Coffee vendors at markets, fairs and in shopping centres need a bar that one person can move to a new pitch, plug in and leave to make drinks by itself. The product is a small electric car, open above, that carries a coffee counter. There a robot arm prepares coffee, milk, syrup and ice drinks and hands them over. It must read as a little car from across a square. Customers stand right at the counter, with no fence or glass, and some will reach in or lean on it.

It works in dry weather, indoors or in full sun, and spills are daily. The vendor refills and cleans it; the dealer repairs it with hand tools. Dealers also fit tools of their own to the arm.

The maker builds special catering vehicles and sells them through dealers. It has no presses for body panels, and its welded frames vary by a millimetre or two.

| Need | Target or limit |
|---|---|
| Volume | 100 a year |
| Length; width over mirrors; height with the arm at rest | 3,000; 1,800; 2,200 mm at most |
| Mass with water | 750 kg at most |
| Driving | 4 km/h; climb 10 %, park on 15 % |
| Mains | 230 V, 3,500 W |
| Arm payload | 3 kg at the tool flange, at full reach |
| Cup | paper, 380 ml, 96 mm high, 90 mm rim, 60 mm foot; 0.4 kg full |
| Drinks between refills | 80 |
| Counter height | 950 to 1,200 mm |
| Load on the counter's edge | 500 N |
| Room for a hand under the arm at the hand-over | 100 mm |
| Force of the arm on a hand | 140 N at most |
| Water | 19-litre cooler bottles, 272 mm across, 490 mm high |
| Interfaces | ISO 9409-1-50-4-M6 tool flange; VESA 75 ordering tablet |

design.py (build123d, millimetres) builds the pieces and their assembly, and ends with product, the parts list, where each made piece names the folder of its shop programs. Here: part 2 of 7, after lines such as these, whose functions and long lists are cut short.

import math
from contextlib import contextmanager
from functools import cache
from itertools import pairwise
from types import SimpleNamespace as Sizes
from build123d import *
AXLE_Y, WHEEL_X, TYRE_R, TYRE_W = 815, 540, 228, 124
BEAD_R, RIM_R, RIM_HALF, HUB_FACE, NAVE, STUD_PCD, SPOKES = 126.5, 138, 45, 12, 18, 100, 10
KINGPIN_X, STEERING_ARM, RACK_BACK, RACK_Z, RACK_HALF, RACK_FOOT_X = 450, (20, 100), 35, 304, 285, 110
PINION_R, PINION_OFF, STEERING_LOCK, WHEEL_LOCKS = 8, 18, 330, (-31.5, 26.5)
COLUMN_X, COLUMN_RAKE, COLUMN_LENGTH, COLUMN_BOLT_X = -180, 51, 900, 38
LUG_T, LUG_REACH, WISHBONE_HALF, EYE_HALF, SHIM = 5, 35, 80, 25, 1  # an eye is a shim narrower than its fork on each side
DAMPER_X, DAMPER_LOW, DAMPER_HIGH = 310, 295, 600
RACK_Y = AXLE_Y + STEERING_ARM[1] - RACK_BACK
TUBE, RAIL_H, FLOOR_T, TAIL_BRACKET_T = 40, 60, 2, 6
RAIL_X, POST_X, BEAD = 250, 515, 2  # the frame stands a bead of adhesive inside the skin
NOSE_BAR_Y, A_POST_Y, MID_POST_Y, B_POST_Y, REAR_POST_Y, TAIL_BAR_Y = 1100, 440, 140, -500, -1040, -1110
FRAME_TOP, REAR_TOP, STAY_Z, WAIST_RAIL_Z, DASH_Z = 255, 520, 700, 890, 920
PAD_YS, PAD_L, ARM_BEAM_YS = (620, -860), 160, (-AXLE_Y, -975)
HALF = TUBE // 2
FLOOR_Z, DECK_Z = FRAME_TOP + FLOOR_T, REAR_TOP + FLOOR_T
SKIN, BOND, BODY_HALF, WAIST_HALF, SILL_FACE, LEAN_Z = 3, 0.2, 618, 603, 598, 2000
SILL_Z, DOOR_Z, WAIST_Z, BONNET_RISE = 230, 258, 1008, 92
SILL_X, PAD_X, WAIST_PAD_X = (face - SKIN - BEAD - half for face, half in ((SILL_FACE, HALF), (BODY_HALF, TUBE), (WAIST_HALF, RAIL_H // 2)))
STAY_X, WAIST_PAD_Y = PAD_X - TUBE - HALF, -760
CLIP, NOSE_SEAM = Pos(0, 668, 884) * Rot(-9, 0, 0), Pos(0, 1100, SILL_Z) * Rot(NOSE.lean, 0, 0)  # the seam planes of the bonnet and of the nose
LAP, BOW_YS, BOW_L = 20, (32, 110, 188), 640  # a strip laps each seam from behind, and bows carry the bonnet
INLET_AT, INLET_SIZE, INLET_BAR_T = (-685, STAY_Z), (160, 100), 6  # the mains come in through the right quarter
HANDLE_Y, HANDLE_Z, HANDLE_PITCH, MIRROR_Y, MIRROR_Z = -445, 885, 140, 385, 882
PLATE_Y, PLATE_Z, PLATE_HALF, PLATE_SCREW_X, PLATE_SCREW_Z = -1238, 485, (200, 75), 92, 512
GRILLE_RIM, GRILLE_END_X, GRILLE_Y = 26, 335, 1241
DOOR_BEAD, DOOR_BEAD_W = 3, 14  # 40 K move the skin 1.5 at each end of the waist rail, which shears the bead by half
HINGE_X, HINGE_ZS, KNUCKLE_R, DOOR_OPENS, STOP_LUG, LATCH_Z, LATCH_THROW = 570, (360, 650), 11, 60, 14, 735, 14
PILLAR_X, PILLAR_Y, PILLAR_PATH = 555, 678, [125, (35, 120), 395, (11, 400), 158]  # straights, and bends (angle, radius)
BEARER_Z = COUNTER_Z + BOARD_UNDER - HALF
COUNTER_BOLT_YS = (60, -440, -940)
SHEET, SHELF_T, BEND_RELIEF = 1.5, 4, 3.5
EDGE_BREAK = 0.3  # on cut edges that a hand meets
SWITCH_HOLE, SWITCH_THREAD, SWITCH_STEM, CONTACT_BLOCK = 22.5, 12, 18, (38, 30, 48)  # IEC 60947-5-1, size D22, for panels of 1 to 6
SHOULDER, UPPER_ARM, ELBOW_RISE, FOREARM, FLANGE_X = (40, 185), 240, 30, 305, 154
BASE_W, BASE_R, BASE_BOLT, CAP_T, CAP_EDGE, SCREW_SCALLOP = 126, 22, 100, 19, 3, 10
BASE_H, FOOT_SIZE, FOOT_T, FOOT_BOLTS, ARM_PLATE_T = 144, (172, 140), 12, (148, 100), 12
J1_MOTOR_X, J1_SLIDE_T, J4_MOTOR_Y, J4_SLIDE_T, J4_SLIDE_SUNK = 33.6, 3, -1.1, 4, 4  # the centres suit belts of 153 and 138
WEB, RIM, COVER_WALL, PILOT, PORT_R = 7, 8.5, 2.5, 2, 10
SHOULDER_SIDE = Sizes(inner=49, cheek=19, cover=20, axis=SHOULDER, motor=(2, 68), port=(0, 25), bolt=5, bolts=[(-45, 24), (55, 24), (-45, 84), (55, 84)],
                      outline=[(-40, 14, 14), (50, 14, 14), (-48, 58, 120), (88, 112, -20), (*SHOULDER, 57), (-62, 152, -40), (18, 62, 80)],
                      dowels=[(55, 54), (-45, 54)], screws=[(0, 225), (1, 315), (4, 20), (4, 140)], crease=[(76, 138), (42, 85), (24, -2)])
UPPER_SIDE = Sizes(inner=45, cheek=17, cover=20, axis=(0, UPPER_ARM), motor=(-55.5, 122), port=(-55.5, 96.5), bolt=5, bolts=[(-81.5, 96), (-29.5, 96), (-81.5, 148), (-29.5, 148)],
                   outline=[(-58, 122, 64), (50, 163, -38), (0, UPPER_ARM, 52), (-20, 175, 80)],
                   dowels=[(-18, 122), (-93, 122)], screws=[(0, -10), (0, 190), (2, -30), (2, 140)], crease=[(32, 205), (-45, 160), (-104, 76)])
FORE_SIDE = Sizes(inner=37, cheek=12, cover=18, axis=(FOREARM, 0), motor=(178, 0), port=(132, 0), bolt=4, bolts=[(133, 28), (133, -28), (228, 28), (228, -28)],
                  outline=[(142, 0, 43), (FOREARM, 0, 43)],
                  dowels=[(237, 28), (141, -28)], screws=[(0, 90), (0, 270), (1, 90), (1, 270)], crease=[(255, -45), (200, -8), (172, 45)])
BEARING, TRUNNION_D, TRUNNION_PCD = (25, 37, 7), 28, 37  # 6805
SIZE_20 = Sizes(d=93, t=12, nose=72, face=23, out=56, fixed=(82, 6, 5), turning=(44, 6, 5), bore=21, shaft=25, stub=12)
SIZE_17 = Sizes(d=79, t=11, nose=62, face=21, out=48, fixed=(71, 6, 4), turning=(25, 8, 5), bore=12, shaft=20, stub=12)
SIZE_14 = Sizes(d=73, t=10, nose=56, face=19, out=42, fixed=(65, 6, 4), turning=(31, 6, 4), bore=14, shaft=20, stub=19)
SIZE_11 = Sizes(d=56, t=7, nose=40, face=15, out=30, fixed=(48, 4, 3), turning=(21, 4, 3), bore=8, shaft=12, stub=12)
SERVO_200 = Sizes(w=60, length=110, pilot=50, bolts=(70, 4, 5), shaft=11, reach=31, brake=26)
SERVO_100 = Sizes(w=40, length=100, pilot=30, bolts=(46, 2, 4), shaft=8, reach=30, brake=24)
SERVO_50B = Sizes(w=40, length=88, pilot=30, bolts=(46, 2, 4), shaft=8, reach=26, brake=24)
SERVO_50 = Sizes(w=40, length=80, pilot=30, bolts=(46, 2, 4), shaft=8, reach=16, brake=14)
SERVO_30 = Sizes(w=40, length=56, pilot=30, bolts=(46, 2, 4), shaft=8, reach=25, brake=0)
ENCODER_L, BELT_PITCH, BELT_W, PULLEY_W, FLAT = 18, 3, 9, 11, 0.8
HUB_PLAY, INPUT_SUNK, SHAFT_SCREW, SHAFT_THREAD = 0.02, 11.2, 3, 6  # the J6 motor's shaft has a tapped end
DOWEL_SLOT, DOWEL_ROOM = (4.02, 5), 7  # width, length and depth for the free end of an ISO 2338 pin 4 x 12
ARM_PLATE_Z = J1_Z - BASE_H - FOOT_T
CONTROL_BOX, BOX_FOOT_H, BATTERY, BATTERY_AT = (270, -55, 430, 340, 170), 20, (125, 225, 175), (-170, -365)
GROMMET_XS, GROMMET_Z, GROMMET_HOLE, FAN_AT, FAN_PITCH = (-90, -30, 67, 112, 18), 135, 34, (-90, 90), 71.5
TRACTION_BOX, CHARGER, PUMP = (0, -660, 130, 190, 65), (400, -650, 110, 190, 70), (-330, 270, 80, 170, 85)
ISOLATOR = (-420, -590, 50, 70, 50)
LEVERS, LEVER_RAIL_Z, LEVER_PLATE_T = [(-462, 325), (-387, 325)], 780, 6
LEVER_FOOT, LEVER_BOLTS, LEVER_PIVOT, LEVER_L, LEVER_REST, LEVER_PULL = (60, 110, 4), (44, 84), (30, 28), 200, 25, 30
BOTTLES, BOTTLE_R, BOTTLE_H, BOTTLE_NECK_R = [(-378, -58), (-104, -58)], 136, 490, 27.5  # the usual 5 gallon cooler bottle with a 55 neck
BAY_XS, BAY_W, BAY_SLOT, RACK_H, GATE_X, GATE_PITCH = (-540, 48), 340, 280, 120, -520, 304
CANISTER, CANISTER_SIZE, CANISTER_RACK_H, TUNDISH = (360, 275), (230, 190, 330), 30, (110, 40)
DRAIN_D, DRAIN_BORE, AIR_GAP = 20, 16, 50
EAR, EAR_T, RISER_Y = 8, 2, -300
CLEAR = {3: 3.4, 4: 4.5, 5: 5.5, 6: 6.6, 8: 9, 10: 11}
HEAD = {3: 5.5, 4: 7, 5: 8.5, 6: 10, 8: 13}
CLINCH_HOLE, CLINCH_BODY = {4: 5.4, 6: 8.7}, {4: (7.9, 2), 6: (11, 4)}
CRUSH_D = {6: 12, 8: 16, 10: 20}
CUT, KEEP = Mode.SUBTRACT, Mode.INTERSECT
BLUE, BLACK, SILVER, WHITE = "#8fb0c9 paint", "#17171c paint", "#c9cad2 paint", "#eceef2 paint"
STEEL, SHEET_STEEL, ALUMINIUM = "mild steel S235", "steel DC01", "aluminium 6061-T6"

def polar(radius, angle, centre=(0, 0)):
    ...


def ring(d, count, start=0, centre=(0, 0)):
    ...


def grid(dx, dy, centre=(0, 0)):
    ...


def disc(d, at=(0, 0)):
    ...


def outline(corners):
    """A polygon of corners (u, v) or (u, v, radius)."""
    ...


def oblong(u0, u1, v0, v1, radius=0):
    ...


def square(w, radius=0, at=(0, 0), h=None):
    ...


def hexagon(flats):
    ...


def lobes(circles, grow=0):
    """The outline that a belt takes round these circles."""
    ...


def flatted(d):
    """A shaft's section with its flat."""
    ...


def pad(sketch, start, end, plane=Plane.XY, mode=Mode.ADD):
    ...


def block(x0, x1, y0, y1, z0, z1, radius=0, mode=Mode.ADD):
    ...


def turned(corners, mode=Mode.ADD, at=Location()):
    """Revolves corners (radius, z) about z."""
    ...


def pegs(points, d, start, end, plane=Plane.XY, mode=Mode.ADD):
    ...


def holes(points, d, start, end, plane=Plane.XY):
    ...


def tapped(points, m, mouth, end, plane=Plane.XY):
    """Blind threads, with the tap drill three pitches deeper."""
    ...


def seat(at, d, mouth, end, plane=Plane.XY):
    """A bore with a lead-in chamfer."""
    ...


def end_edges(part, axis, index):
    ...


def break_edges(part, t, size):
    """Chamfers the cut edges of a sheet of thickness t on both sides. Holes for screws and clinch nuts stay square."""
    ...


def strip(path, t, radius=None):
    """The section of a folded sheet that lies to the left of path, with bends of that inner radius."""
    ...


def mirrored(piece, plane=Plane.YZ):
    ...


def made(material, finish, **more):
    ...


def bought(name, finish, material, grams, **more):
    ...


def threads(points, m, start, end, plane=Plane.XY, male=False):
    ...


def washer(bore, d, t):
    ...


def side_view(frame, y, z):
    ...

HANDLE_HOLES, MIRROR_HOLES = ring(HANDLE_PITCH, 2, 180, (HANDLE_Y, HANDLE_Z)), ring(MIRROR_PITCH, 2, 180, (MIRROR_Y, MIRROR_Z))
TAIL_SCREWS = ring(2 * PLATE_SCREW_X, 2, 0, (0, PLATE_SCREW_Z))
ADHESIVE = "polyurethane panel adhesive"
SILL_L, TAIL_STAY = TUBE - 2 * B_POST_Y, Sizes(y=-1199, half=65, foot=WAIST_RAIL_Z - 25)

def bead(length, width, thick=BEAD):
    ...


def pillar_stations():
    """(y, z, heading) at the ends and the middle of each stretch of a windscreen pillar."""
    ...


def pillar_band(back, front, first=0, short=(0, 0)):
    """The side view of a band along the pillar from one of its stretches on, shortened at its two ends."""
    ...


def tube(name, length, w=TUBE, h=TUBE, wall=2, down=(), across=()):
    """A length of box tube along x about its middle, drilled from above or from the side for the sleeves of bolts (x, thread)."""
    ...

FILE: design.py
def crush_sleeve(m):
    """Welded through a tube, so that a bolt does not crush it."""
    with BuildPart() as part:
        pad(disc(CRUSH_D[m]) - disc(m + 1), -HALF, HALF)
    return part.part


@bought("steel spacer sleeve 12 x 7 x 40", BLACK, STEEL, 23)
def make_crush_sleeve_6():
    return crush_sleeve(6)


@bought("steel spacer sleeve 16 x 9 x 40", BLACK, STEEL, 43)
def make_crush_sleeve_8():
    return crush_sleeve(8)


@bought("steel spacer sleeve 20 x 11 x 40", BLACK, STEEL, 69)
def make_crush_sleeve_10():
    return crush_sleeve(10)


def middle(a, b):
    return (a + b) / 2


POST_TOP, ARM_BEAM_Z, STAY_L = BEARER_Z - HALF, ARM_PLATE_Z - ARM_PLATE_T - HALF, AXLE_Y - A_POST_Y
DOOR_X, DOOR_RAIL_ZS, DOOR_STILE_YS, DOOR_RAIL_END = SILL_FACE - SKIN - DOOR_BEAD - 10, (DOOR_Z + 22, LATCH_Z), (A_POST_Y - TUBE, -315), -520
DOOR_WAIST_L, DOOR_BOTTOM_L = DOOR_STILE_YS[0] + HALF - DOOR_RAIL_END, DOOR_STILE_YS[0] - DOOR_STILE_YS[1] + TUBE


@made(STEEL, BLACK)
def make_main_rail():
    with BuildPart() as part:
        add(tube("main_rail", NOSE_BAR_Y - B_POST_Y, h=RAIL_H, wall=3))
        chamfer(part.faces().filter_by(Axis.X).edges(), EDGE_BREAK)  # both ends lie open under the car
    return part.part


@made(STEEL, BLACK)
def make_rear_rail():
    return tube("rear_rail", B_POST_Y - TAIL_BAR_Y, h=RAIL_H, wall=3)


@made(STEEL, BLACK)
def make_sill_tube():
    return tube("sill_tube", SILL_L)


@made(STEEL, BLACK)
def make_axle_member():
    return tube("axle_member", 2 * SILL_X - TUBE)


@made(STEEL, BLACK)
def make_outrigger():
    return tube("outrigger", SILL_X - RAIL_X - TUBE)


@made(STEEL, BLACK)
def make_cross_member():
    return tube("cross_member", 2 * RAIL_X - TUBE)


@made(STEEL, BLACK)
def make_rack_member():
    return tube("rack_member", 2 * RAIL_X - TUBE, down=[(-RACK_FOOT_X, 8), (RACK_FOOT_X, 8)])


@made(STEEL, BLACK)
def make_door_post():
    return tube("door_post", DASH_Z - HALF - FLOOR_Z)


@made(STEEL, BLACK)
def make_counter_post():
    return tube("counter_post", POST_TOP - FLOOR_Z)


@made(STEEL, BLACK)
def make_kick_post():
    return tube("kick_post", REAR_TOP - FLOOR_Z, wall=3)


@made(STEEL, BLACK)
def make_rear_post():
    return tube("rear_post", POST_TOP - DECK_Z)


@made(STEEL, BLACK)
def make_arm_post():
    return tube("arm_post", ARM_BEAM_Z - HALF - DECK_Z)


@made(STEEL, BLACK)
def make_arm_beam():
    return tube("arm_beam", 2 * RAIL_X + TUBE, wall=3)


@made(STEEL, BLACK)
def make_counter_rail():
    return tube("counter_rail", MID_POST_Y - REAR_POST_Y + TUBE, down=[(y - middle(MID_POST_Y, REAR_POST_Y), 6) for y in COUNTER_BOLT_YS])


@made(STEEL, BLACK)
def make_counter_bearer():
    return tube("counter_bearer", 2 * POST_X - TUBE)


@made(STEEL, BLACK)
def make_strut_beam():
    return tube("strut_beam", 2 * STAY_X - TUBE, wall=3, down=[(-KINGPIN_X, 10), (KINGPIN_X, 10)])


@made(STEEL, BLACK)
def make_strut_post():
    return tube("strut_post", STAY_Z - HALF - FRAME_TOP)


@made(STEEL, BLACK)
def make_dash_beam():
    return tube("dash_beam", 2 * POST_X + TUBE, across=[(COLUMN_X - COLUMN_BOLT_X, 8), (COLUMN_X + COLUMN_BOLT_X, 8)])


@made(STEEL, BLACK)
def make_side_stay():
    return tube("side_stay", STAY_L)


@made(STEEL, BLACK)
def make_panel_pad():
    return tube("panel_pad", PAD_L, w=2 * TUBE, wall=3)


@made(STEEL, BLACK)
def make_waist_rail():
    return tube("waist_rail", B_POST_Y - REAR_POST_Y - TUBE)


@made(STEEL, BLACK)
def make_waist_pad():
    return tube("waist_pad", 2 * PAD_L, w=RAIL_H, wall=3)


@made(STEEL, BLACK)
def make_bonnet_bow():
    return tube("bonnet_bow", BOW_L, HALF, HALF, 1.5)


BOW_TOP = BONNET_RISE - SKIN - BEAD


@made(STEEL, BLACK)
def make_bonnet_rib():
    foot, under, back, front = STAY_Z + HALF, BOW_TOP - HALF, BOW_YS[0] - HALF / 2, BOW_YS[-1] + HALF / 2
    head = [side_view(CLIP, y, z) for y, z in ((front, under - 15), (front, under), (back, under), (back + 25, under - 15))]
    with BuildPart() as part:
        pad(outline([(AXLE_Y - HALF, foot), (AXLE_Y + HALF, foot), *head]), -SHELF_T / 2, SHELF_T / 2)
    return part.part


INLET_SCREWS = grid(INLET_SIZE[0] - 22, 22)


@made(STEEL, BLACK)
def make_inlet_bar():
    with BuildPart() as part:
        pad(square(INLET_SIZE[0], 3, h=TUBE), -INLET_BAR_T, 0)
        holes(INLET_SCREWS, 5, -INLET_BAR_T, 0)
    return part.part


@made(STEEL, BLACK)
def make_latch_keeper():
    """It stands on the post; the door shuts against it, and the bolt shoots in behind."""
    with BuildPart() as part:
        channel(RAIL_H, DOOR_X - 10 - POST_X - HALF, TUBE - 8, FLOOR_T)
    return part.part


@made(STEEL, BLACK)
def make_door_waist_rail():
    return tube("door_waist_rail", DOOR_WAIST_L, h=HALF, wall=1.5)


@made(STEEL, BLACK)
def make_door_bottom_rail():
    return tube("door_bottom_rail", DOOR_BOTTOM_L, HALF, HALF, 1.5)


@bought(f"{ADHESIVE}, bead 940 x 14 x 3", "black rubber", "TPU", 48)
def make_door_waist_bead():
    return bead(DOOR_WAIST_L, DOOR_BEAD_W, DOOR_BEAD)


@bought(f"{ADHESIVE}, bead 755 x 14 x 3", "black rubber", "TPU", 39)
def make_door_bottom_bead():
    return bead(DOOR_BOTTOM_L, DOOR_BEAD_W, DOOR_BEAD)


@made(STEEL, BLACK)
def make_door_stile():
    return tube("door_stile", DOOR_RAIL_ZS[1] - DOOR_RAIL_ZS[0] - HALF, h=HALF)


def stud_plate(studs):
    """It stands on the door's waist rail, and takes a pull on these studs off the skin."""
    (back, z), (front, _) = studs
    pad(outline([(back - 4, LATCH_Z + HALF / 2), (front + 4, LATCH_Z + HALF / 2), (front + 20, z + 20, 8), (back - 20, z + 20, 8)]), 0, SHELF_T)
    holes(studs, CLEAR[5], 0, SHELF_T)


@made(STEEL, BLACK)
def make_handle_plate():
    with BuildPart() as part:
        stud_plate(HANDLE_HOLES)
        pad(lobes([(HANDLE_Y, HANDLE_Z - 2, 50), (HANDLE_Y, HANDLE_Z + 30, 50)]), 0, SHELF_T, mode=CUT)
    return part.part


@made(STEEL, BLACK)
def make_mirror_plate():
    with BuildPart() as part:
        stud_plate(MIRROR_HOLES)
    return part.part


@made(STEEL, BLACK)
def make_windscreen_header():
    return tube("windscreen_header", 2 * PILLAR_X - TUBE)


@made(STEEL, WHITE)
def make_windscreen_pillar():
    stations = pillar_stations()
    points = [Vector(0, y, z) for y, z, _ in stations]
    with BuildPart() as part:
        with BuildLine() as path:
            for k in range(0, len(points) - 2, 2):
                Line(points[k], points[k + 2]) if stations[k][2] == stations[k + 2][2] else ThreePointArc(*points[k:k + 3])
        for w, radius, mode in ((TUBE, 4, Mode.ADD), (TUBE - 4, 2, CUT)):
            sweep(Pos(points[0]) * square(w, radius), path.wire(), mode=mode)
    return part.part


@made(STEEL, WHITE)
def make_pillar_sail(edge=EDGE_BREAK):
    with BuildPart() as part:
        pad(pillar_band(-HALF - 4, HALF + 2, 2) + outline([(655, 928), (494, 928), (494, 965), (474, 985), (474, 1085, 90), (400, 1255)]), 0, FLOOR_T)
        break_edges(part, FLOOR_T, edge)
    return part.part


def ears(unit):
    x, y, _, length, _ = unit
    return [(x, y - length / 2 - EAR), (x, y + length / 2 + EAR)]


STRAP_HALF = 2.5 * BATTERY[0] + 1
STRAP_BOLTS = ring(2 * STRAP_HALF + 52, 2)
BOX_SCREWS = [(-200, -142), (204, -142), (-200, -10), (100, -20)]
DECK_CABLES, FRAME_EARTH, OVERFLOW_AT = (130, -1050), (440, -900), (CANISTER[0], A_POST_Y - 32)
FLOOR_DRAINS = [OVERFLOW_AT, *((x, y) for x in (-450, 150, 450) for y in (-190, 90)), (-450, 330), (100, 330), (400, -420)]
FLOOR_NUTS = [*((CONTROL_BOX[0] + x, CONTROL_BOX[1] + y) for x, y in BOX_SCREWS), *ears(PUMP)]
DECK_NUTS = [*ears(TRACTION_BOX), *ears(CHARGER), *ears(ISOLATOR), FRAME_EARTH]
LEVER_SCREWS, GATE_AT = [p for at in LEVERS for p in grid(*LEVER_BOLTS, at)], (GATE_X, BOTTLES[0][1])
SPOUTS, SPOUT_Z = ring(TUBE, 2, 180, CANISTER), FLOOR_Z + CANISTER_SIZE[2] + TUNDISH[1] + AIR_GAP + SWITCH_STEM


@made(STEEL, BLACK)
def make_floor_pan(edge=EDGE_BREAK):
    w, toe = SILL_X - HALF, RAIL_X + HALF
    with BuildPart() as part:
        pad(outline([(-w, B_POST_Y - HALF), (w, B_POST_Y - HALF), (w, A_POST_Y + HALF), (toe, A_POST_Y + HALF, 20), (toe, 760, 10), (-toe, 760, 10), (-toe, A_POST_Y + HALF, 20), (-w, A_POST_Y + HALF)]), 0, FLOOR_T)
        holes(FLOOR_NUTS, CLINCH_HOLE[4], 0, FLOOR_T)
        holes(STRAP_BOLTS, CLEAR[8], 0, FLOOR_T, Plane.XY.shift_origin(BATTERY_AT))
        holes([LEVERS[1]], GROMMET_HOLE, 0, FLOOR_T)
        holes(ring(GATE_PITCH, 2, 90, GATE_AT), 12, 0, FLOOR_T)
        holes(FLOOR_DRAINS, 14, 0, FLOOR_T)
        break_edges(part, FLOOR_T, edge)
    return part.part


@made(STEEL, BLACK)
def make_lever_rail():
    return tube("lever_rail", A_POST_Y - MID_POST_Y - TUBE, wall=3)


@made(STEEL, BLACK)
def make_lever_plate():
    x, y = LEVERS[1]
    with BuildPart() as part:
        block(-POST_X - 12, x + 35, y - 60, y + 60, -LEVER_PLATE_T, 0, 8)
        holes(LEVERS, 14, -LEVER_PLATE_T, 0)
        holes(LEVER_SCREWS, 6, -LEVER_PLATE_T, 0)
    return part.part


@made(STEEL, BLACK)
def make_drain_bracket():
    """It holds the ends of the drains over the canister's tundish."""
    (left, y), (right, _), post = *SPOUTS, POST_X - HALF
    with BuildPart() as part:
        pad(outline([(post, MID_POST_Y - 16), (post, MID_POST_Y + 16), (right + 22, y + 22, 12), (left - 22, y + 22, 12), (left - 22, y - 22, 12), (post - 30, MID_POST_Y - 16, 12)]), -SHELF_T, 0)
        holes(SPOUTS, SWITCH_HOLE, -SHELF_T, 0)
    return part.part


@made(STEEL, BLACK)
def make_battery_kerb():
    return tube("battery_kerb", 2 * STRAP_HALF, w=HALF)


def channel(width, depth, length, t=SHEET):
    """A folded sheet along y, standing on its two edges."""
    pad(strip([(width / 2, 0), (width / 2, depth), (-width / 2, depth), (-width / 2, 0)], t), -length / 2, length / 2, Plane.XZ)


@made(STEEL, BLACK)
def make_bottle_rack():
    """A bay that is open toward the left door. The bottles slide in over the sill, the second pushing the first."""
    length, inner = BAY_XS[1] - BAY_XS[0], middle(*BAY_XS) - BOTTLES[1][0]
    with BuildPart() as part:
        channel(BAY_W, RACK_H, length)
        pad(lobes([(0, inner, BAY_SLOT / 2), (0, length, BAY_SLOT / 2)]), 0, RACK_H, mode=CUT)
        holes(ring(GATE_PITCH, 2, 0, (0, middle(*BAY_XS) - GATE_X)), 12, 0, RACK_H)
    return part.part


@made(STEEL, BLACK)
def make_bottle_gate(edge=EDGE_BREAK):
    """Its legs drop through the rack and the floor, and it lifts out by hand."""
    half, foot = GATE_PITCH / 2, -RACK_H - 15
    with BuildPart() as part:
        block(-half - 14, half + 14, 0, TUBE, -SHELF_T / 2, SHELF_T / 2, 4)
        for x in (-half, half):
            pad(outline([(x - 5, 0), (x - 5, foot, 4), (x + 5, foot, 4), (x + 5, 0)]), -SHELF_T / 2, SHELF_T / 2)
        break_edges(part, SHELF_T, edge)
    return part.part


@made(STEEL, BLACK)
def make_canister_rack():
    w, length, _ = CANISTER_SIZE
    with BuildPart() as part:
        channel(w + 36, CANISTER_RACK_H, length + 36)
        pad(square(w + 4, 27, h=length + 4), 0, CANISTER_RACK_H, mode=CUT)
    return part.part


LADDER = (250, 20, 360)


@made(STEEL, BLACK)
def make_cable_ladder():
    """The looms are tied to its slots as they leave the control box."""
    with BuildPart() as part:
        channel(*LADDER)
        for x, y in ((x, y) for x in range(-100, 101, 25) for y in (30, 140)):
            pad(lobes([(x, y - 8, 4), (x, y + 8, 4)]), 0, LADDER[1], mode=CUT)
    return part.part


@made(STEEL, BLACK)
def make_rear_deck(edge=EDGE_BREAK):
    with BuildPart() as part:
        pad(outline([(-SILL_X, B_POST_Y - HALF), (SILL_X, B_POST_Y - HALF), (SILL_X, TAIL_BAR_Y, 90), (-SILL_X, TAIL_BAR_Y, 90)]), 0, FLOOR_T)
        for side in (-1, 1):
            block(side * (RAIL_X + HALF), side * 700, -AXLE_Y - 42, -AXLE_Y + 42, 0, FLOOR_T, 10, CUT)
        holes(DECK_NUTS, CLINCH_HOLE[4], 0, FLOOR_T)
        holes([DECK_CABLES], GROMMET_HOLE, 0, FLOOR_T)
        break_edges(part, FLOOR_T, edge)
    return part.part


@made(STEEL, BLACK)
def make_kick_panel():
    with BuildPart() as part:
        block(-POST_X + HALF, POST_X - HALF, 0, REAR_TOP - FLOOR_Z, 0, SHEET)
    return part.part


@made(STEEL, BLACK)
def make_splash_panel():
    with BuildPart() as part:
        block(0, POST_X - RAIL_X - TUBE, 0, STAY_Z - FLOOR_Z, 0, SHEET)
    return part.part


@made(STEEL, BLACK)
def make_pivot_lug():
    with BuildPart() as part:
        pad(outline([(0, -16), (LUG_REACH + 18, -16, 12), (LUG_REACH + 18, 16, 12), (0, 16)]), -LUG_T / 2, LUG_T / 2)
        holes([(LUG_REACH, 0)], CLEAR[10], -LUG_T, LUG_T)
    return part.part


@made(STEEL, BLACK)
def make_wishbone_bracket():
    """A channel whose flanges lap the rail's sides and take the braking load."""
    w, flange = HALF + 0.1 + SHELF_T, 30
    with BuildPart() as part:
        pad(strip([(-w, flange), (-w, 0), (w, 0), (w, flange)], SHELF_T), -LUG_REACH - 18, 18, Plane.XZ)
        block(-w, w, LUG_REACH, LUG_REACH + 18, 0, 3 * SHELF_T, mode=CUT)
        holes([(0, 0)], CLEAR[10], 0, SHELF_T)
    return part.part


@made(STEEL, BLACK)
def make_damper_lug():
    with BuildPart() as part:
        pad(outline([(RAIL_X - DAMPER_X - 10, -HALF), (HALF, -HALF, 14), (HALF, HALF, 14), (RAIL_X - DAMPER_X - 10, HALF)]), -LUG_T / 2, LUG_T / 2)
        holes([(0, 0)], CLEAR[10], -LUG_T, LUG_T)
    return part.part


@made(STEEL, BLACK)
def make_arm_plate():
    with BuildPart() as part:
        pad(square(220, 10, h=190) - disc(120), -ARM_PLATE_T, 0)
        holes(grid(*FOOT_BOLTS), 8, -ARM_PLATE_T, 0)
    return part.part


@made(STEEL, BLACK)
def make_nose_bracket():
    face = GRILLE_Y - SKIN - BEAD
    with BuildPart() as part:
        pad(strip([(NOSE_BAR_Y - 15, FRAME_TOP), (face, FRAME_TOP), (face, FRAME_TOP + 80)], SHELF_T, 4), -PAD_L / 2, PAD_L / 2, Plane.YZ)
    return part.part


@made(STEEL, BLACK)
def make_tail_bracket():
    face, under = PLATE_Y + SKIN, REAR_TOP - TUBE - TAIL_BRACKET_T
    with BuildPart() as part:
        pad(strip([(face, PLATE_SCREW_Z + 16), (face, under), (TAIL_BAR_Y + 15, under)], TAIL_BRACKET_T, 8), -115, 115, Plane.YZ)
        holes(TAIL_SCREWS, 6, -face, -face - TAIL_BRACKET_T, Plane.XZ)
    return part.part


@made(STEEL, BLACK)
def make_tail_stay():
    path = [(TAIL_STAY.y, TAIL_STAY.foot), (TAIL_STAY.y, TAIL_STAY.foot + 50), (REAR_POST_Y - 50, POST_TOP), (REAR_POST_Y + 15, POST_TOP)]
    with BuildPart() as part:
        pad(strip(path[::-1], SHELF_T), -TAIL_STAY.half, TAIL_STAY.half, Plane.YZ)
    return part.part


DASH_FACE, CLUSTER, CLUSTER_PORT = A_POST_Y - 42, (COLUMN_X, 520, 190, 50, 62), (COLUMN_X + 60, 580)
SHUNT_CONTROL, DASH_STOP_AT, DASH_VENT_X = (-420, 520, 60, 50, 30), (-352, 490), 425
DASH_NUTS = ears(CLUSTER) + ears(SHUNT_CONTROL)


@made(SHEET_STEEL, BLACK)
def make_dashboard(edge=EDGE_BREAK):
    top = DASH_Z + HALF + SHEET
    with BuildPart() as part:
        pad(strip([(625, top), (DASH_FACE, top), (DASH_FACE, 830), (A_POST_Y + 10, 790)], SHEET), -POST_X + 25, POST_X - 25, Plane.YZ)
        block(COLUMN_X - 60, COLUMN_X + 60, 300, A_POST_Y + 14, 700, 1000, mode=CUT)
        for x, z in ((x, z) for x in (-DASH_VENT_X, DASH_VENT_X) for z in range(880, 930, 14)):
            pad(lobes([(x - 42, z, 3.5), (x + 42, z, 3.5)]), -DASH_FACE - 2, -DASH_FACE, Plane.XZ, CUT)
        holes(DASH_NUTS, CLINCH_HOLE[4], top - SHEET, top)
        holes([CLUSTER_PORT], GROMMET_HOLE, top - SHEET, top)
        holes([DASH_STOP_AT], SWITCH_HOLE, top - SHEET, top)
        break_edges(part, SHEET, edge)
    return part.part


# ======== Hinges and latches


def sector(radius, start, end):
    return disc(2 * radius) & outline([(0, 0), *(polar(2 * radius, start + (end - start) * k / 4) for k in range(5))])


def hinge_pin_half(r, leaf):
    with BuildPart() as part:
        pad(disc(2 * r) + leaf, -4 * r, -STOP_LUG)
        pad(sector(r + 2, 90, 180), -STOP_LUG, 0)
        pad(disc(r), -STOP_LUG, 4 * r)
        pad(disc(1.6 * r), 4 * r, 4.3 * r)
    return part.part


def hinge_eye_half(r, leaf, opens):
    with BuildPart() as part:
        pad(disc(2 * r) + leaf, 0, 4 * r - 0.1)
        pad(sector(r + 2, 180, 450 - opens), 0.2 - STOP_LUG, 0)
        holes([(0, 0)], r + 0.1, -STOP_LUG, 4 * r)
    return part.part


DOOR_HINGE, LATCH = "weld-on door hinge 22 x 91 with a stop at 60 degrees", "weld-on slam latch with cable release"


@bought(DOOR_HINGE, BLACK, "steel", 110)
def make_door_hinge_pin():
    return hinge_pin_half(KNUCKLE_R, oblong(POST_X + HALF - HINGE_X, 0, -6, 6))


@bought(DOOR_HINGE, BLACK, "steel", 90)
def make_door_hinge_eye():
    return hinge_eye_half(KNUCKLE_R, oblong(DOOR_X - HALF - HINGE_X, DOOR_X - 10 - HINGE_X, -50, 0), DOOR_OPENS)


def latch_bolt(play, throw):
    return oblong(-16 - play, -3 + play, -34, 30 + throw + play) + oblong(-20 - play, -3 + play, 20, 30 + throw)


@bought(LATCH, "zinc steel", "steel", 180)
def make_latch_case():
    with BuildPart() as part:
        block(-24, 0, -20, 55, -13, 13)
        pad(latch_bolt(0.1, LATCH_THROW), -8.1, 8.1, mode=CUT)
    return part.part


@bought(LATCH, "zinc steel", "steel", 70)
def make_latch_bolt():
    with BuildPart() as part:
        pad(latch_bolt(0, 0) - outline([(-16, -34), (-4, -34), (-16, -21)]), -8, 8)
    return part.part


# ======== Wheels. Their z points outward along the axle

STUDS = ring(STUD_PCD, 4, 10)
STUD_THREADS = threads(STUDS, 10, HUB_FACE, HUB_FACE + NAVE + 16, male=True)


@bought("tyre 4.00-10, 6 ply, load index 69", "black rubber", "rubber NR", 4300)
def make_tyre():
    w, bead = TYRE_W / 2, BEAD_R - 2.6
    outer = [(bead, RIM_HALF), (RIM_R + 1, RIM_HALF), (152, w - 8), (166, w - 2), (184, w), (202, w - 1), (214, w - 5), (222, w - 13), (TYRE_R - 2, w - 24)]
    inner = [(bead, RIM_HALF - 9), (RIM_R + 4, RIM_HALF - 8), (166, w - 5), (TYRE_R - 26, w - 10), (TYRE_R - 14, w - 24)]
    with BuildPart() as part:
        turned([*outer, (TYRE_R, 20), (TYRE_R, -20), *[(r, -z) for r, z in outer[::-1] + inner], *inner[::-1]])
        for z in (-28, -10, 10, 28):
            turned([(TYRE_R - 6, z - 2), (TYRE_R + 1, z - 2), (TYRE_R + 1, z + 2), (TYRE_R - 6, z + 2)], CUT)
        with PolarLocations(TYRE_R, 44, 4), Locations((0, 0, -w + 8), (0, 0, w - 8)):
            Box(20, 4, 36, mode=CUT)
    return part.part


@bought("alloy wheel 10 x 3.5, four studs on 100", "aluminium", "aluminium A356", 2700)
def make_wheel():
    lip, face = RIM_HALF + 6, HUB_FACE + NAVE
    with BuildPart() as part:
        turned([(RIM_R, RIM_HALF), (RIM_R, lip - 2), (RIM_R - 2, lip), (126, lip), (123, lip - 3), (120, 26), (110, 20), (110, -20), (120, -26), (123, -lip), (RIM_R, -lip), (RIM_R, -RIM_HALF),
                (BEAD_R, -RIM_HALF), (BEAD_R, -24), (114, -17), (114, 17), (BEAD_R, 24), (BEAD_R, RIM_HALF)])
        pad(disc(132), HUB_FACE, face)
        spoke = pad(outline([(62, HUB_FACE + 2), (112, 14), (122, 27), (123, 42), (92, 44, 50), (62, face)]), -4.5, 4.5, Plane.XZ, Mode.PRIVATE)
        with PolarLocations(0, SPOKES):
            add(spoke)
        seat((0, 0), 58, HUB_FACE, face)
        holes(STUDS, CLEAR[10], 0, 50)
    return part.part


@bought("push-in centre cap 58", "chrome", "ABS", 45)
def make_centre_cap():
    with BuildPart() as part:
        turned([(26, -8), (29, -8), (29, 0), (33, 0), (31, 36), (29, 41), (24, 43), (0, 46), (0, 43), (26, 39)])
    return part.part


@bought("capped wheel nut M10", "#e8702a paint", "steel", 40, threads=threads([(0, 0)], 10, 0, 20))
def make_wheel_nut():
    with BuildPart() as part:
        pad(hexagon(19), 0, 24)
        turned([(0, 24), (9, 24), (8, 29), (5, 32), (0, 32)])
        holes([(0, 0)], 10, 0, 20)
    return part.part


def wheel_flange():
    pad(disc(128), HUB_FACE - 8, HUB_FACE)
    pad(disc(57.8), HUB_FACE, HUB_FACE + 8)
    pegs(STUDS, 10, HUB_FACE, HUB_FACE + NAVE + 16)


# ======== Front suspension and steering. A strut's origin is where the kingpin meets the axle

STRUT = "MacPherson strut with knuckle, hub and disc brake"
STRUT_TOP, WISHBONE_Z, SCRUB = STAY_Z - HALF - TYRE_R, FRAME_TOP - RAIL_H - LUG_REACH, WHEEL_X - KINGPIN_X
# Each ball joint tilts 22 degrees; 50 of springing asks 15 at a wishbone and 16 at a tie rod
WISHBONE_BALL, ROD_BALL, ARM_TOP, ARM_UNDER = 22, 18, -10, -22
PINCH_X, PINCH_Z, PINCH_HALF = 10.2, 29, 20  # the pinch bolt lies in the waist of the wishbone's ball stud


def ball(d, x=0, mode=Mode.ADD):
    add(Pos(x, 0, 0) * Solid.make_sphere(d / 2), mode=mode)


def coil(r, z):
    turned([(17, z - 1), *(polar(5, angle, (r, z)) for angle in (-108, -36, 36, 108)), (17, z + 1)])


@bought(STRUT, "zinc steel", "steel", 500, threads=threads([(0, 0)], 10, STRUT_TOP, STRUT_TOP - 20))
def make_strut_mount():
    with BuildPart() as part:
        turned([(0, -60), (14, -60), (14, -50), (8, -50), (8, -24), (36, -24), (36, 0), (0, 0)], at=Pos(0, 0, STRUT_TOP))
        holes([(0, 0)], 10, STRUT_TOP, STRUT_TOP - 20)
    return part.part


@bought(STRUT, "#8c1c22 paint", "steel", 5200)
def make_right_strut():
    pinch, arm, top = WISHBONE_Z - TYRE_R + PINCH_Z, RACK_Z - TYRE_R, STRUT_TOP - 24
    foot = pinch - 12
    with BuildPart() as part:
        turned([(0, foot), (19, foot), (19, 262), (44, 262), (44, 268), (19, 268), (19, top - 6), (44, top - 6), (44, top), (0, top)])
        for z in range(273, top - 8, 24):
            coil(37, z)
        turned([(0, top - 36.1), (14.1, top - 36.1), (14.1, top - 25.9), (8.05, top - 25.9), (8.05, top), (0, top)], CUT)
        turned([(0, 0), (17, 0), (17, 40), (10, 40), (10, 88), (14, 88), (14, 94), (0, 94)], at=Rot(0, 90, 0))
        pad(lobes([(0, 0, 22), (*STEERING_ARM, 13)]), arm + ARM_UNDER, arm + ARM_TOP)
        turned([(0, ARM_UNDER), (5, ARM_UNDER), (6, ARM_TOP), (0, ARM_TOP)], CUT, Pos(*STEERING_ARM, arm))
        block(-22, 0, -PINCH_HALF, PINCH_HALF, foot, pinch + 12)
        block(-22, 0, -1, 1, foot, pinch + 22, mode=CUT)
        seat((0, 0), 16.04, foot, pinch + 22)
        holes([(-PINCH_X, pinch)], 8.2, -PINCH_HALF, PINCH_HALF, Plane.XZ)
        block(0, 36, -80, 0, -14, 14)
        block(32, 66, -96, -58, -30, 30, 6)
        block(44.5, 53.5, -88, -50, -40, 40, mode=CUT)
    return part.part


@bought(STRUT, "#8c1c22 paint", "steel", 5200)
def make_left_strut():
    return mirrored(make_right_strut())


@bought(STRUT, "steel", "steel", 2600, threads=STUD_THREADS)
def make_front_hub():
    with BuildPart() as part:
        pad(disc(62), 40.1 - SCRUB, HUB_FACE)
        pad(disc(170), 45 - SCRUB, 53 - SCRUB)
        wheel_flange()
        turned([(0, 40), (10.05, 40), (10.05, 87.9), (15, 87.9), (15, 96), (0, 96)], CUT, Pos(0, 0, -SCRUB))
    return part.part


WISHBONE = "lower wishbone with bushes and ball joint"


@bought(WISHBONE, BLACK, "steel", 1250)
def make_wishbone():
    reach = KINGPIN_X - RAIL_X
    with BuildPart() as part:
        pad(disc(30), SHIM - WISHBONE_HALF, WISHBONE_HALF - SHIM, Plane.XZ)
        pad(outline([(0, -66), (reach, -12), (reach, 12), (0, 66)]) - outline([(30, -34, 8), (150, 0, 8), (30, 34, 8)]), -4, 4)
        pad(disc(38, (reach, 0)), -15, 6)
        ball(WISHBONE_BALL + 0.1, reach, CUT)
        holes([(0, 0)], 10.2, -WISHBONE_HALF, WISHBONE_HALF, Plane.XZ)
    return part.part


@bought(WISHBONE, "steel", "steel", 85)
def make_wishbone_stud():
    waist = [(8, PINCH_Z - 4), (6, PINCH_Z - 2), (6, PINCH_Z + 2), (8, PINCH_Z + 4)]
    with BuildPart() as part:
        ball(WISHBONE_BALL)
        turned([(0, 0), (6, 0), (6, 14), (8, 16), *waist, (8, PINCH_Z + 12), (7, PINCH_Z + 13), (0, PINCH_Z + 13)])
    return part.part


@bought("steel shim 10.5 x 24, chosen from 0.5, 1 and 1.5", "zinc steel", "steel", 3)
def make_eye_shim():
    return washer(10.5, 24, SHIM)


RACK, COLUMN_UNIT = "steering rack and pinion", "steering column with its bracket"
RACK_AT = Pos(0, RACK_Y, RACK_Z)
COLUMN = RACK_AT * Pos(COLUMN_X, 0, 0) * Rot(90 - COLUMN_RAKE, 0, 0) * Pos(0, -PINION_OFF, 0)
RACK_TRAVEL, RACK_CASE = math.radians(STEERING_LOCK) * PINION_R, 215

TIE_ROD = Vector(KINGPIN_X + STEERING_ARM[0] - RACK_HALF, RACK_BACK)


@bought(RACK, "aluminium", "aluminium A380", 1500, threads=threads(ring(2 * RACK_FOOT_X, 2), 8, FRAME_TOP - RACK_Z, FRAME_TOP - RACK_Z + 20))
def make_rack_housing():
    pinion = RACK_AT.inverse() * COLUMN
    with BuildPart() as part:
        pad(disc(40), -RACK_CASE, RACK_CASE, Plane.YZ)
        turned([(0, -26), (19, -26), (19, 40), (0, 40)], at=pinion)
        pegs(ring(2 * RACK_FOOT_X, 2), 30, FRAME_TOP - RACK_Z, 0)
        pad(flatted(22.1), -RACK_CASE, RACK_CASE, Plane.YZ, CUT)
        turned([(0, -20.1), (7.55, -20.1), (7.55, 19.9), (12, 19.9), (12, 26.1), (7.55, 26.1), (7.55, 40), (0, 40)], CUT, pinion)
        holes(ring(2 * RACK_FOOT_X, 2), 8, FRAME_TOP - RACK_Z, FRAME_TOP - RACK_Z + 20)
    return part.part


@bought(RACK, "steel", "steel", 1500)
def make_rack_bar():
    with BuildPart() as part:
        pad(flatted(22), -RACK_HALF, RACK_HALF, Plane.YZ)
        pad(oblong(-RACK_TRAVEL - 12, RACK_TRAVEL + 12, 0, 7.7), -12, 12, Plane(RACK_AT.inverse() * COLUMN), CUT)
        for side in (-1, 1):
            pegs([(0, 0)], 30, side * (RACK_CASE + RACK_TRAVEL), side * (RACK_HALF + 3), Plane.YZ)
            ball(ROD_BALL + 0.1, side * RACK_HALF, CUT)
    return part.part


@bought(RACK, "steel", "steel", 130)
def make_steering_pinion():
    with BuildPart() as part:
        pad(disc(15), -20, 42)
        pad(disc(23), 20, 26)
        pad(flatted(15), 42, 66)
    return part.part


@bought(RACK, "zinc steel", "steel", 300)
def make_tie_rod():
    with BuildPart() as part:
        ball(ROD_BALL)
        pad(disc(10), 0, 20, Plane.YZ)
        pad(disc(13), 20, TIE_ROD.length - 20, Plane.YZ)
        block(TIE_ROD.length - 20, TIE_ROD.length, -7, 7, -5, 7)
        pad(disc(26, (TIE_ROD.length, 0)), -5, 12)
        ball(ROD_BALL + 0.1, TIE_ROD.length, CUT)
    return part.part


@bought(RACK, "steel", "steel", 40, threads=threads([(0, 0)], 8, ARM_UNDER + 3, ARM_UNDER - 12, male=True))
def make_tie_rod_stud():
    with BuildPart() as part:
        ball(ROD_BALL)
        turned([(0, ARM_UNDER - 12), (4, ARM_UNDER - 12), (4, ARM_UNDER + 3), (5.25, ARM_UNDER + 3), (6, ARM_TOP), (5, ARM_TOP + 1), (5, 0), (0, 0)])
    return part.part


@bought(COLUMN_UNIT, BLACK, "steel", 900)
def make_column_jacket():
    face = A_POST_Y - HALF
    with BuildPart() as part:
        turned([(0, 560), (17, 560), (17, COLUMN_LENGTH - 50), (0, COLUMN_LENGTH - 50)], at=COLUMN)
        block(COLUMN_X - 54, COLUMN_X + 54, face - 4, face, DASH_Z - 66, DASH_Z + 16)
        turned([(0, 550), (10.05, 550), (10.05, 599.9), (14, 599.9), (14, 610.1), (10.05, 610.1), (10.05, COLUMN_LENGTH), (0, COLUMN_LENGTH)], CUT, COLUMN)
        holes(ring(2 * COLUMN_BOLT_X, 2, 0, (COLUMN_X, DASH_Z)), CLEAR[8], -face, 4 - face, Plane.XZ)
    return part.part


@bought(COLUMN_UNIT, "zinc steel", "steel", 1300, threads=threads([(0, 0)], 10, COLUMN_LENGTH - 20, COLUMN_LENGTH - 6, male=True))
def make_column_shaft():
    with BuildPart() as part:
        pad(disc(20), 80, COLUMN_LENGTH - 45)
        pad(disc(26), 42, 80)
        pad(flatted(15), 42, 68, mode=CUT)
        pad(flatted(15), COLUMN_LENGTH - 45, COLUMN_LENGTH - 20)
        pad(disc(10), COLUMN_LENGTH - 20, COLUMN_LENGTH - 6)
    return part.part


@bought("three-spoke steering wheel 280", "#2a2b30 plastic", "TPU", 1100)
def make_steering_wheel():
    with BuildPart() as part:
        turned(ring(26, 16, 10, (127, 45)))
        turned([(0, 0), (28, 0), (46, 30), (46, 46, 6), (16, 46), (16, 25), (0, 25)])
        for angle in (0, 180, 270):
            pad(outline([(36, 24), (126, 39), (126, 50), (36, 42)]), -14, 14, Plane.XZ.rotated((0, 0, angle)))
        pad(flatted(15), 0, 25, mode=CUT)
    return part.part


# ======== Rear axle. Its origin is the middle of the axle

AXLE = "rear transaxle 50:1 in three stages, with 60 V 1.5 kW 3000 rpm motor and its spring-applied 8 Nm brake, drum brakes with parking levers, and trailing arms"
AXLE_EYE = (AXLE_Y + B_POST_Y - HALF - LUG_REACH, FRAME_TOP - HALF - TYRE_R)
MOTOR_AT, MOTOR_X, MOTOR_L, AXLE_END = (-140, 45), 30, 190, WHEEL_X - 50


@bought(AXLE, BLACK, "steel", 21000)
def make_axle_housing():
    with BuildPart() as part:
        pad(disc(56), -AXLE_END, AXLE_END, Plane.YZ)
        pad(lobes([(0, 0, 88), (*MOTOR_AT, 78)]), -70, MOTOR_X, Plane.YZ)
        for side in (-1, 1):
            plane = Plane((0, 0, 0), (0, side, 0), (side, 0, 0))
            eye = (side * AXLE_EYE[0], AXLE_EYE[1])
            pad(disc(172), AXLE_END - 4, AXLE_END, plane)
            pad(lobes([(0, 0, 36), (*eye, 17)]), RAIL_X - 15, RAIL_X + 15, plane)
            pad(disc(40, eye), RAIL_X - EYE_HALF + SHIM, RAIL_X + EYE_HALF - SHIM, plane)
            fork = (side * DAMPER_X, DAMPER_LOW - TYRE_R)
            for y in (-HALF - LUG_T, HALF):
                pad(lobes([(fork[0], 14, 22), (*fork, 16)]) - disc(CLEAR[10], fork), y, y + LUG_T, Plane.XZ)
            holes([eye], 10.2, RAIL_X - EYE_HALF, RAIL_X + EYE_HALF, plane)
            turned([(0, 40), (12.55, 40), (12.55, AXLE_END - 30.1), (21, AXLE_END - 30.1), (21, AXLE_END - 14.9), (12.55, AXLE_END - 14.9), (12.55, AXLE_END), (0, AXLE_END)], CUT, plane.location)
    return part.part


@bought(AXLE, "aluminium", "steel", 11000)
def make_traction_motor():
    with BuildPart() as part:
        pad(disc(140), 0, MOTOR_L)
        with PolarLocations(72, 20), Locations((0, 0, MOTOR_L / 2)):
            Box(12, 4, 160)
        block(-115, -60, -20, 20, 70, 130, 5)  # the terminal box
    return part.part


@bought(AXLE, "zinc steel", "steel", 1500)
def make_traction_brake():
    with BuildPart() as part:
        pad(disc(105), MOTOR_L, MOTOR_L + 45)
        chamfer(end_edges(part, Axis.Z, -1), 4)
    return part.part


@bought(AXLE, "steel", "steel", 4200, threads=STUD_THREADS)
def make_half_shaft():
    end = AXLE_END - WHEEL_X
    with BuildPart() as part:
        turned([(0, 45 - WHEEL_X), (12.5, 45 - WHEEL_X), (12.5, end - 30), (20, end - 30), (20, end - 15), (12.5, end - 15), (12.5, 0), (76, 0), (76, end + 2), (83, end + 2), (83, 5), (0, 5)])
        wheel_flange()
    return part.part


@bought("coil-over damper, 305 between its eyes", "#8c1c22 paint", "steel", 1700)
def make_rear_damper():
    length = DAMPER_HIGH - DAMPER_LOW
    with BuildPart() as part:
        turned([(0, 8), (8, 8), (8, 24), (18, 24), (18, 50), (34, 50), (34, 56), (18, 56), (18, length - 36), (34, length - 36), (34, length - 30), (8, length - 30), (8, length - 8), (0, length - 8)])
        for z in range(64, length - 40, 22):
            coil(28, z)
        pegs([(0, 0), (0, length)], 28, SHIM - HALF, HALF - SHIM, Plane.XZ)
        holes([(0, 0), (0, length)], 10.2, -HALF, HALF, Plane.XZ)
    return part.part


# ======== The arm's drives. A reducer's origin is the face of its flange and its output looks along z; a motor's likewise


def fixed_bolts(size):
    return ring(*size.fixed[:2], 180 / size.fixed[1])


def output_bolts(size):
    return ring(*size.turning[:2])


def output_threads(size):
    return threads(output_bolts(size), size.turning[2], size.face, size.face - 9)


def circular_spline(size):
    m, r, nose = size.fixed[2], size.out / 2, size.face - PILOT - 1
    with BuildPart() as part:
        turned([(r + 0.05, -size.t), (size.d / 2, -size.t), (size.d / 2, 0), (size.nose / 2 - 0.02, 0), (size.nose / 2 - 0.02, nose - 0.5), (size.nose / 2 - 0.5, nose), (r + 0.05, nose),
                (r + 0.05, nose - 2.9), (r + 3.1, nose - 2.9), (r + 3.1, nose - 7.1), (r + 0.05, nose - 7.1)])
        holes(fixed_bolts(size), CLEAR[m], -size.t, 0)
        holes(fixed_bolts(size), HEAD[m] + 0.4, -size.t, m - size.t)
    return part.part


def flexspline(size):
    r, nose, bore = size.out / 2 - 0.02, size.face - PILOT - 1, size.bore / 2
    with BuildPart() as part:
        turned([(r - 1, 1 - size.t), (r, 1 - size.t), (r, nose - 7), (r + 3, nose - 7), (r + 3, nose - 3), (r, nose - 3), (r, size.face - 0.5), (r - 0.5, size.face), (bore, size.face),
                (bore, size.face - 11), (r - 1, size.face - 11), (r - 1, 8.1 - size.t), (r - 0.5, 8.1 - size.t), (r - 0.5, 1.9 - size.t), (r - 1, 1.9 - size.t)])
        holes(output_bolts(size), size.turning[2], size.face, size.face - 9)
    return part.part


def wave_generator(size):
    r, mouth = size.bore / 2, -size.t - size.stub
    with BuildPart() as part:
        pad(disc(size.out - 1.14), 2 - size.t, 8 - size.t)
        pad(disc(size.shaft + 3), -1 - size.t, size.face - INPUT_SUNK)
        pad(flatted(size.shaft), mouth, -size.t)
        if size is SIZE_11:  # a motor's shaft slides into the D bore, and a screw draws its end against the floor
            pad(flatted(size.bore + HUB_PLAY), mouth, mouth + PULLEY_W, mode=CUT)
            turned([(0, mouth), (r + 0.5, mouth), (r - FLAT, mouth + 0.5 + FLAT), (0, mouth + 0.5 + FLAT)], CUT)
            holes([(0, 0)], CLEAR[SHAFT_SCREW], mouth, size.face)
        else:
            pad(disc(size.bore), mouth, size.face, mode=CUT)
    return part.part


def motor_bolts(servo):
    return ring(*servo.bolts[:2], 45)


def motor_threads(servo):
    return threads(motor_bolts(servo), servo.bolts[2], 0, -10)


def motor_section(servo):
    return square(servo.w, servo.w / 12)


def stator_end(servo):
    return ENCODER_L + servo.brake - servo.length


def stator(servo):
    end = stator_end(servo)
    with BuildPart() as part:
        pad(motor_section(servo), end, 0)
        pad(disc(servo.pilot - 0.04), 0, 2.5)
        holes([(0, 0)], servo.shaft + 0.1, end, 2.5)
        holes([(0, 0)], servo.w / 2 + 0.6, end + 5.9, -7.9)
        holes(motor_bolts(servo), servo.bolts[2], 0, -10)
    return part.part


def rotor(servo):
    with BuildPart() as part:
        pad(disc(servo.shaft), 8 - servo.length, servo.reach - PULLEY_W)
        pad(flatted(servo.shaft), servo.reach - PULLEY_W, servo.reach)
        pad(disc(servo.w / 2), stator_end(servo) + 6, -8)
    return part.part


def brake(servo):
    end = stator_end(servo)
    with BuildPart() as part:
        pad(motor_section(servo) - disc(servo.shaft + 1), end - servo.brake, end)
        pad(disc(0.8 * servo.w), end - 5, end, mode=CUT)
    return part.part


def encoder(servo):
    with BuildPart() as part:
        pad(disc(servo.w - 2), -servo.length, ENCODER_L - servo.length)
        chamfer(end_edges(part, Axis.Z, 0), 2)
        holes([(0, 0)], servo.w - 10, 6 - servo.length, ENCODER_L - servo.length)
        block(-8, 8, -4.5, 4.5, -servo.length, 4 - servo.length, mode=CUT)  # the lead plugs in from the end or from the side
        block(servo.w / 2 - 4, servo.w, -6, 6, 4 - servo.length, 14 - servo.length, mode=CUT)
    return part.part


def pitch_radius(teeth):
    return teeth * BELT_PITCH / (2 * math.pi)


def pulley(teeth, shaft, flanges=2):
    """The motor's pulley guides the belt. The reducer's has no outer flange, so that the belt slides on from its end."""
    r = pitch_radius(teeth)
    with BuildPart() as part:
        pad(disc(2 * r), 0, PULLEY_W)
        holes(ring(2 * r - 0.5, teeth), 1.8, 0, PULLEY_W)
        for z in (PULLEY_W - 0.8, 0)[:flanges]:
            pad(disc(2 * r + 3), z, z + 0.8)
        pad(flatted(shaft + HUB_PLAY), 0, PULLEY_W, mode=CUT)
        holes([(0, PULLEY_W / 2)], 3, 0, r, Plane.YZ)
    return part.part


def pulley_thread(teeth, shaft):
    return threads([(0, PULLEY_W / 2)], 3, pitch_radius(teeth) - 1, shaft / 2 - FLAT, Plane.YZ)


def belt(motor, axis, teeth):
    wheels = [(*motor, pitch_radius(20)), (*axis, pitch_radius(teeth))]
    with BuildPart() as part:
        pad(lobes(wheels, 1.3) - lobes(wheels), 1, 1 + BELT_W)
    return part.part


@bought("timing pulley HTD 3M, 20 teeth, D bore 8", "aluminium", "aluminium", 7, threads=pulley_thread(20, SERVO_100.shaft))
def make_motor_pulley_8():
    return pulley(20, SERVO_100.shaft)


@bought("timing pulley HTD 3M, 20 teeth, D bore 11", "aluminium", "aluminium", 6, threads=pulley_thread(20, SERVO_200.shaft))
def make_motor_pulley_11():
    return pulley(20, SERVO_200.shaft)


@bought("timing pulley HTD 3M, 36 teeth, one flange, D bore 25", "aluminium", "aluminium", 13, threads=pulley_thread(36, SIZE_20.shaft))
def make_input_pulley_25():
    return pulley(36, SIZE_20.shaft, flanges=1)


@bought("timing pulley HTD 3M, 30 teeth, one flange, D bore 20", "aluminium", "aluminium", 10, threads=pulley_thread(30, SIZE_17.shaft))
def make_input_pulley_20():
    return pulley(30, SIZE_17.shaft, flanges=1)


@bought("timing pulley HTD 3M, 30 teeth, one flange, D bore 12", "aluminium", "aluminium", 15, threads=pulley_thread(30, SIZE_11.shaft))
def make_input_pulley_12():
    return pulley(30, SIZE_11.shaft, flanges=1)


@bought("timing belt HTD 153-3M-9", "black rubber", "rubber CR", 4)
def make_j1_belt():
    return belt((J1_MOTOR_X, 0), (0, 0), 36)


@bought("timing belt HTD 330-3M-9", "black rubber", "rubber CR", 8)
def make_j2_belt():
    return belt(SHOULDER_SIDE.motor, SHOULDER_SIDE.axis, 36)


@bought("timing belt HTD 336-3M-9", "black rubber", "rubber CR", 8)
def make_j3_belt():
    return belt(UPPER_SIDE.motor, UPPER_SIDE.axis, 30)


@bought("timing belt HTD 138-3M-9", "black rubber", "rubber CR", 3)
def make_j4_belt():
    return belt((J4_MOTOR_Y, 0), (ELBOW_RISE, 0), 30)


@bought("timing belt HTD 330-3M-9, wrist", "black rubber", "rubber CR", 8)
def make_j5_belt():
    return belt(FORE_SIDE.motor, FORE_SIDE.axis, 30)


@bought("BEARING 6805", "steel", "steel", 15)
def make_bearing_outer_ring():
    with BuildPart() as part:
        pad(disc(BEARING[1]) - disc(29), 0, BEARING[2])
    return part.part


@bought("BEARING 6805", "steel", "steel", 7)
def make_bearing_inner_ring():
    with BuildPart() as part:
        pad(disc(28.8) - disc(BEARING[0]), 0, BEARING[2])
    return part.part


REDUCER_20 = "strain wave reducer size 20, 100:1, sealed, with crossed roller bearing and hollow shaft"


@bought(REDUCER_20, "blackened steel", "steel", 560)
def make_circular_spline_20():
    return circular_spline(SIZE_20)


@bought(REDUCER_20, "steel", "steel", 300, threads=output_threads(SIZE_20))
def make_flexspline_20():
    return flexspline(SIZE_20)


@bought(REDUCER_20, "steel", "steel", 120)
def make_wave_generator_20():
    return wave_generator(SIZE_20)


REDUCER_17 = "strain wave reducer size 17, 100:1, sealed, with crossed roller bearing and hollow shaft"


@bought(REDUCER_17, "blackened steel", "steel", 390)
def make_circular_spline_17():
    return circular_spline(SIZE_17)


@bought(REDUCER_17, "steel", "steel", 210, threads=output_threads(SIZE_17))
def make_flexspline_17():
    return flexspline(SIZE_17)


@bought(REDUCER_17, "steel", "steel", 80)
def make_wave_generator_17():
    return wave_generator(SIZE_17)


REDUCER_14 = "strain wave reducer size 14, 80:1, sealed, with crossed roller bearing and hollow shaft"


@bought(REDUCER_14, "blackened steel", "steel", 310)
def make_circular_spline_14():
    return circular_spline(SIZE_14)


@bought(REDUCER_14, "steel", "steel", 150, threads=output_threads(SIZE_14))
def make_flexspline_14():
    return flexspline(SIZE_14)


@bought(REDUCER_14, "steel", "steel", 60)
def make_wave_generator_14():
    return wave_generator(SIZE_14)


REDUCER_11 = "strain wave reducer size 11, 80:1, sealed, with crossed roller bearing and bored input"


@bought(REDUCER_11, "blackened steel", "steel", 115)
def make_circular_spline_11():
    return circular_spline(SIZE_11)


@bought(REDUCER_11, "steel", "steel", 60, threads=output_threads(SIZE_11))
def make_flexspline_11():
    return flexspline(SIZE_11)


@bought(REDUCER_11, "steel", "steel", 25)
def make_wave_generator_11():
    return wave_generator(SIZE_11)


MOTOR_200 = "servo motor 48 V 200 W 6 A, 3000 rpm, with 24 V holding brake and battery-less multi-turn absolute encoder"


@bought(MOTOR_200, "black paint", "steel", 700, threads=motor_threads(SERVO_200))
def make_stator_200():
    return stator(SERVO_200)


@bought(MOTOR_200, "steel", "steel", 220)
def make_rotor_200():
    return rotor(SERVO_200)


@bought(MOTOR_200, "zinc steel", "steel", 280)
def make_brake_200():
    return brake(SERVO_200)


@bought(MOTOR_200, "#a32020 plastic", "PBT-GF30", 60)
def make_encoder_200():
    return encoder(SERVO_200)


MOTOR_100 = "servo motor 48 V 100 W 3.2 A, 3000 rpm, with 24 V holding brake and battery-less multi-turn absolute encoder"


@bought(MOTOR_100, "black paint", "steel", 360, threads=motor_threads(SERVO_100))
def make_stator_100():
    return stator(SERVO_100)


@bought(MOTOR_100, "steel", "steel", 90)
def make_rotor_100():
    return rotor(SERVO_100)


@bought(MOTOR_100, "zinc steel", "steel", 150)
def make_brake_100():
    return brake(SERVO_100)


@bought(MOTOR_100, "#a32020 plastic", "PBT-GF30", 40)
def make_encoder_100():
    return encoder(SERVO_100)


MOTOR_50B = "servo motor 48 V 50 W 1.7 A, 3000 rpm, with 24 V holding brake and battery-less multi-turn absolute encoder"


@bought(MOTOR_50B, "black paint", "steel", 260, threads=motor_threads(SERVO_50B))
def make_stator_50b():
    return stator(SERVO_50B)


@bought(MOTOR_50B, "steel", "steel", 60)
def make_rotor_50b():
    return rotor(SERVO_50B)


@bought(MOTOR_50B, "zinc steel", "steel", 150)
def make_brake_50b():
    return brake(SERVO_50B)


@bought(MOTOR_50B, "#a32020 plastic", "PBT-GF30", 40)
def make_encoder_50b():
    return encoder(SERVO_50B)


MOTOR_50 = "servo motor 48 V 50 W 1.7 A, 3000 rpm, with flat 24 V holding brake and battery-less multi-turn absolute encoder"


@bought(MOTOR_50, "black paint", "steel", 260, threads=motor_threads(SERVO_50))
def make_stator_50():
    return stator(SERVO_50)


@bought(MOTOR_50, "steel", "steel", 55)
def make_rotor_50():
    return rotor(SERVO_50)


@bought(MOTOR_50, "zinc steel", "steel", 90)
def make_brake_50():
    return brake(SERVO_50)


@bought(MOTOR_50, "#a32020 plastic", "PBT-GF30", 40)
def make_encoder_50():
    return encoder(SERVO_50)


MOTOR_30 = "servo motor 48 V 30 W 1.1 A, 3000 rpm, with battery-less multi-turn absolute encoder"


@bought(MOTOR_30, "black paint", "steel", 190, threads=motor_threads(SERVO_30))
def make_stator_30():
    return stator(SERVO_30)


@bought(MOTOR_30, "steel", "steel", 45, threads=threads([(0, 0)], SHAFT_SCREW, SERVO_30.reach, SERVO_30.reach - SHAFT_THREAD))
def make_rotor_30():
    with BuildPart() as part:
        add(rotor(SERVO_30))
        tapped([(0, 0)], SHAFT_SCREW, SERVO_30.reach, SERVO_30.reach - SHAFT_THREAD)
    return part.part


@bought(MOTOR_30, "#a32020 plastic", "PBT-GF30", 40)
def make_encoder_30():
    return encoder(SERVO_30)


# ======== The arm's base. Its origin is the face of the J1 reducer's flange

BASE_BOLTS, BASE_DOWELS, DOWEL_DEPTH = grid(BASE_BOLT, BASE_BOLT), [(56, -41), (-56, 41)], 9
J1_PILLARS, BELT_SLIDE = ring(78, 2, 90, (38, 0)), 1


def slide_slots(points, m, t):
    """Slots along x, in which a motor's slide is drawn out to tension its belt."""
    for x, y in points:
        pad(lobes([(x + way * BELT_SLIDE, y, CLEAR[m] / 2) for way in (-1, 1)]), 0, t, mode=CUT)


def hole_and_slot(pins, start, end):
    """For a pair of dowels: a reamed hole places the piece on the first, and a slot that points at it clocks the piece on the second"""
    (near, far), (width, length) = pins, DOWEL_SLOT
    with BuildSketch(mode=Mode.PRIVATE) as slot:
        with Locations(far):
            SlotOverall(length, width, rotation=math.degrees(math.atan2(far[1] - near[1], far[0] - near[0])))
    holes([near], 4, start, end)
    pad(slot.sketch, start, end, mode=CUT)


def motor_seat(servo, at, toward, start, end):
    """A slot for a motor's pilot and wide holes for its screws, in which its belt is tensioned."""
    angle = math.degrees(math.atan2(toward[1] - at[1], toward[0] - at[0]))
    pad(lobes([(*polar(way * BELT_SLIDE, angle, at), servo.pilot / 2) for way in (-1, 1)]), start, end, mode=CUT)
    holes(ring(*servo.bolts[:2], 45, at), servo.bolts[2] + 1.5, start, end)


@made(ALUMINIUM, SILVER)
def make_base_housing():
    with BuildPart() as part:
        pad(square(BASE_W, BASE_R) - square(BASE_W - 12, 38), -BASE_H, 0)
        for face, way in ((0, -1), (-BASE_H, 1)):
            tapped(BASE_BOLTS, 5, face, face + way * 12)
            holes(BASE_DOWELS, 4, face, face + way * DOWEL_DEPTH)
    return part.part
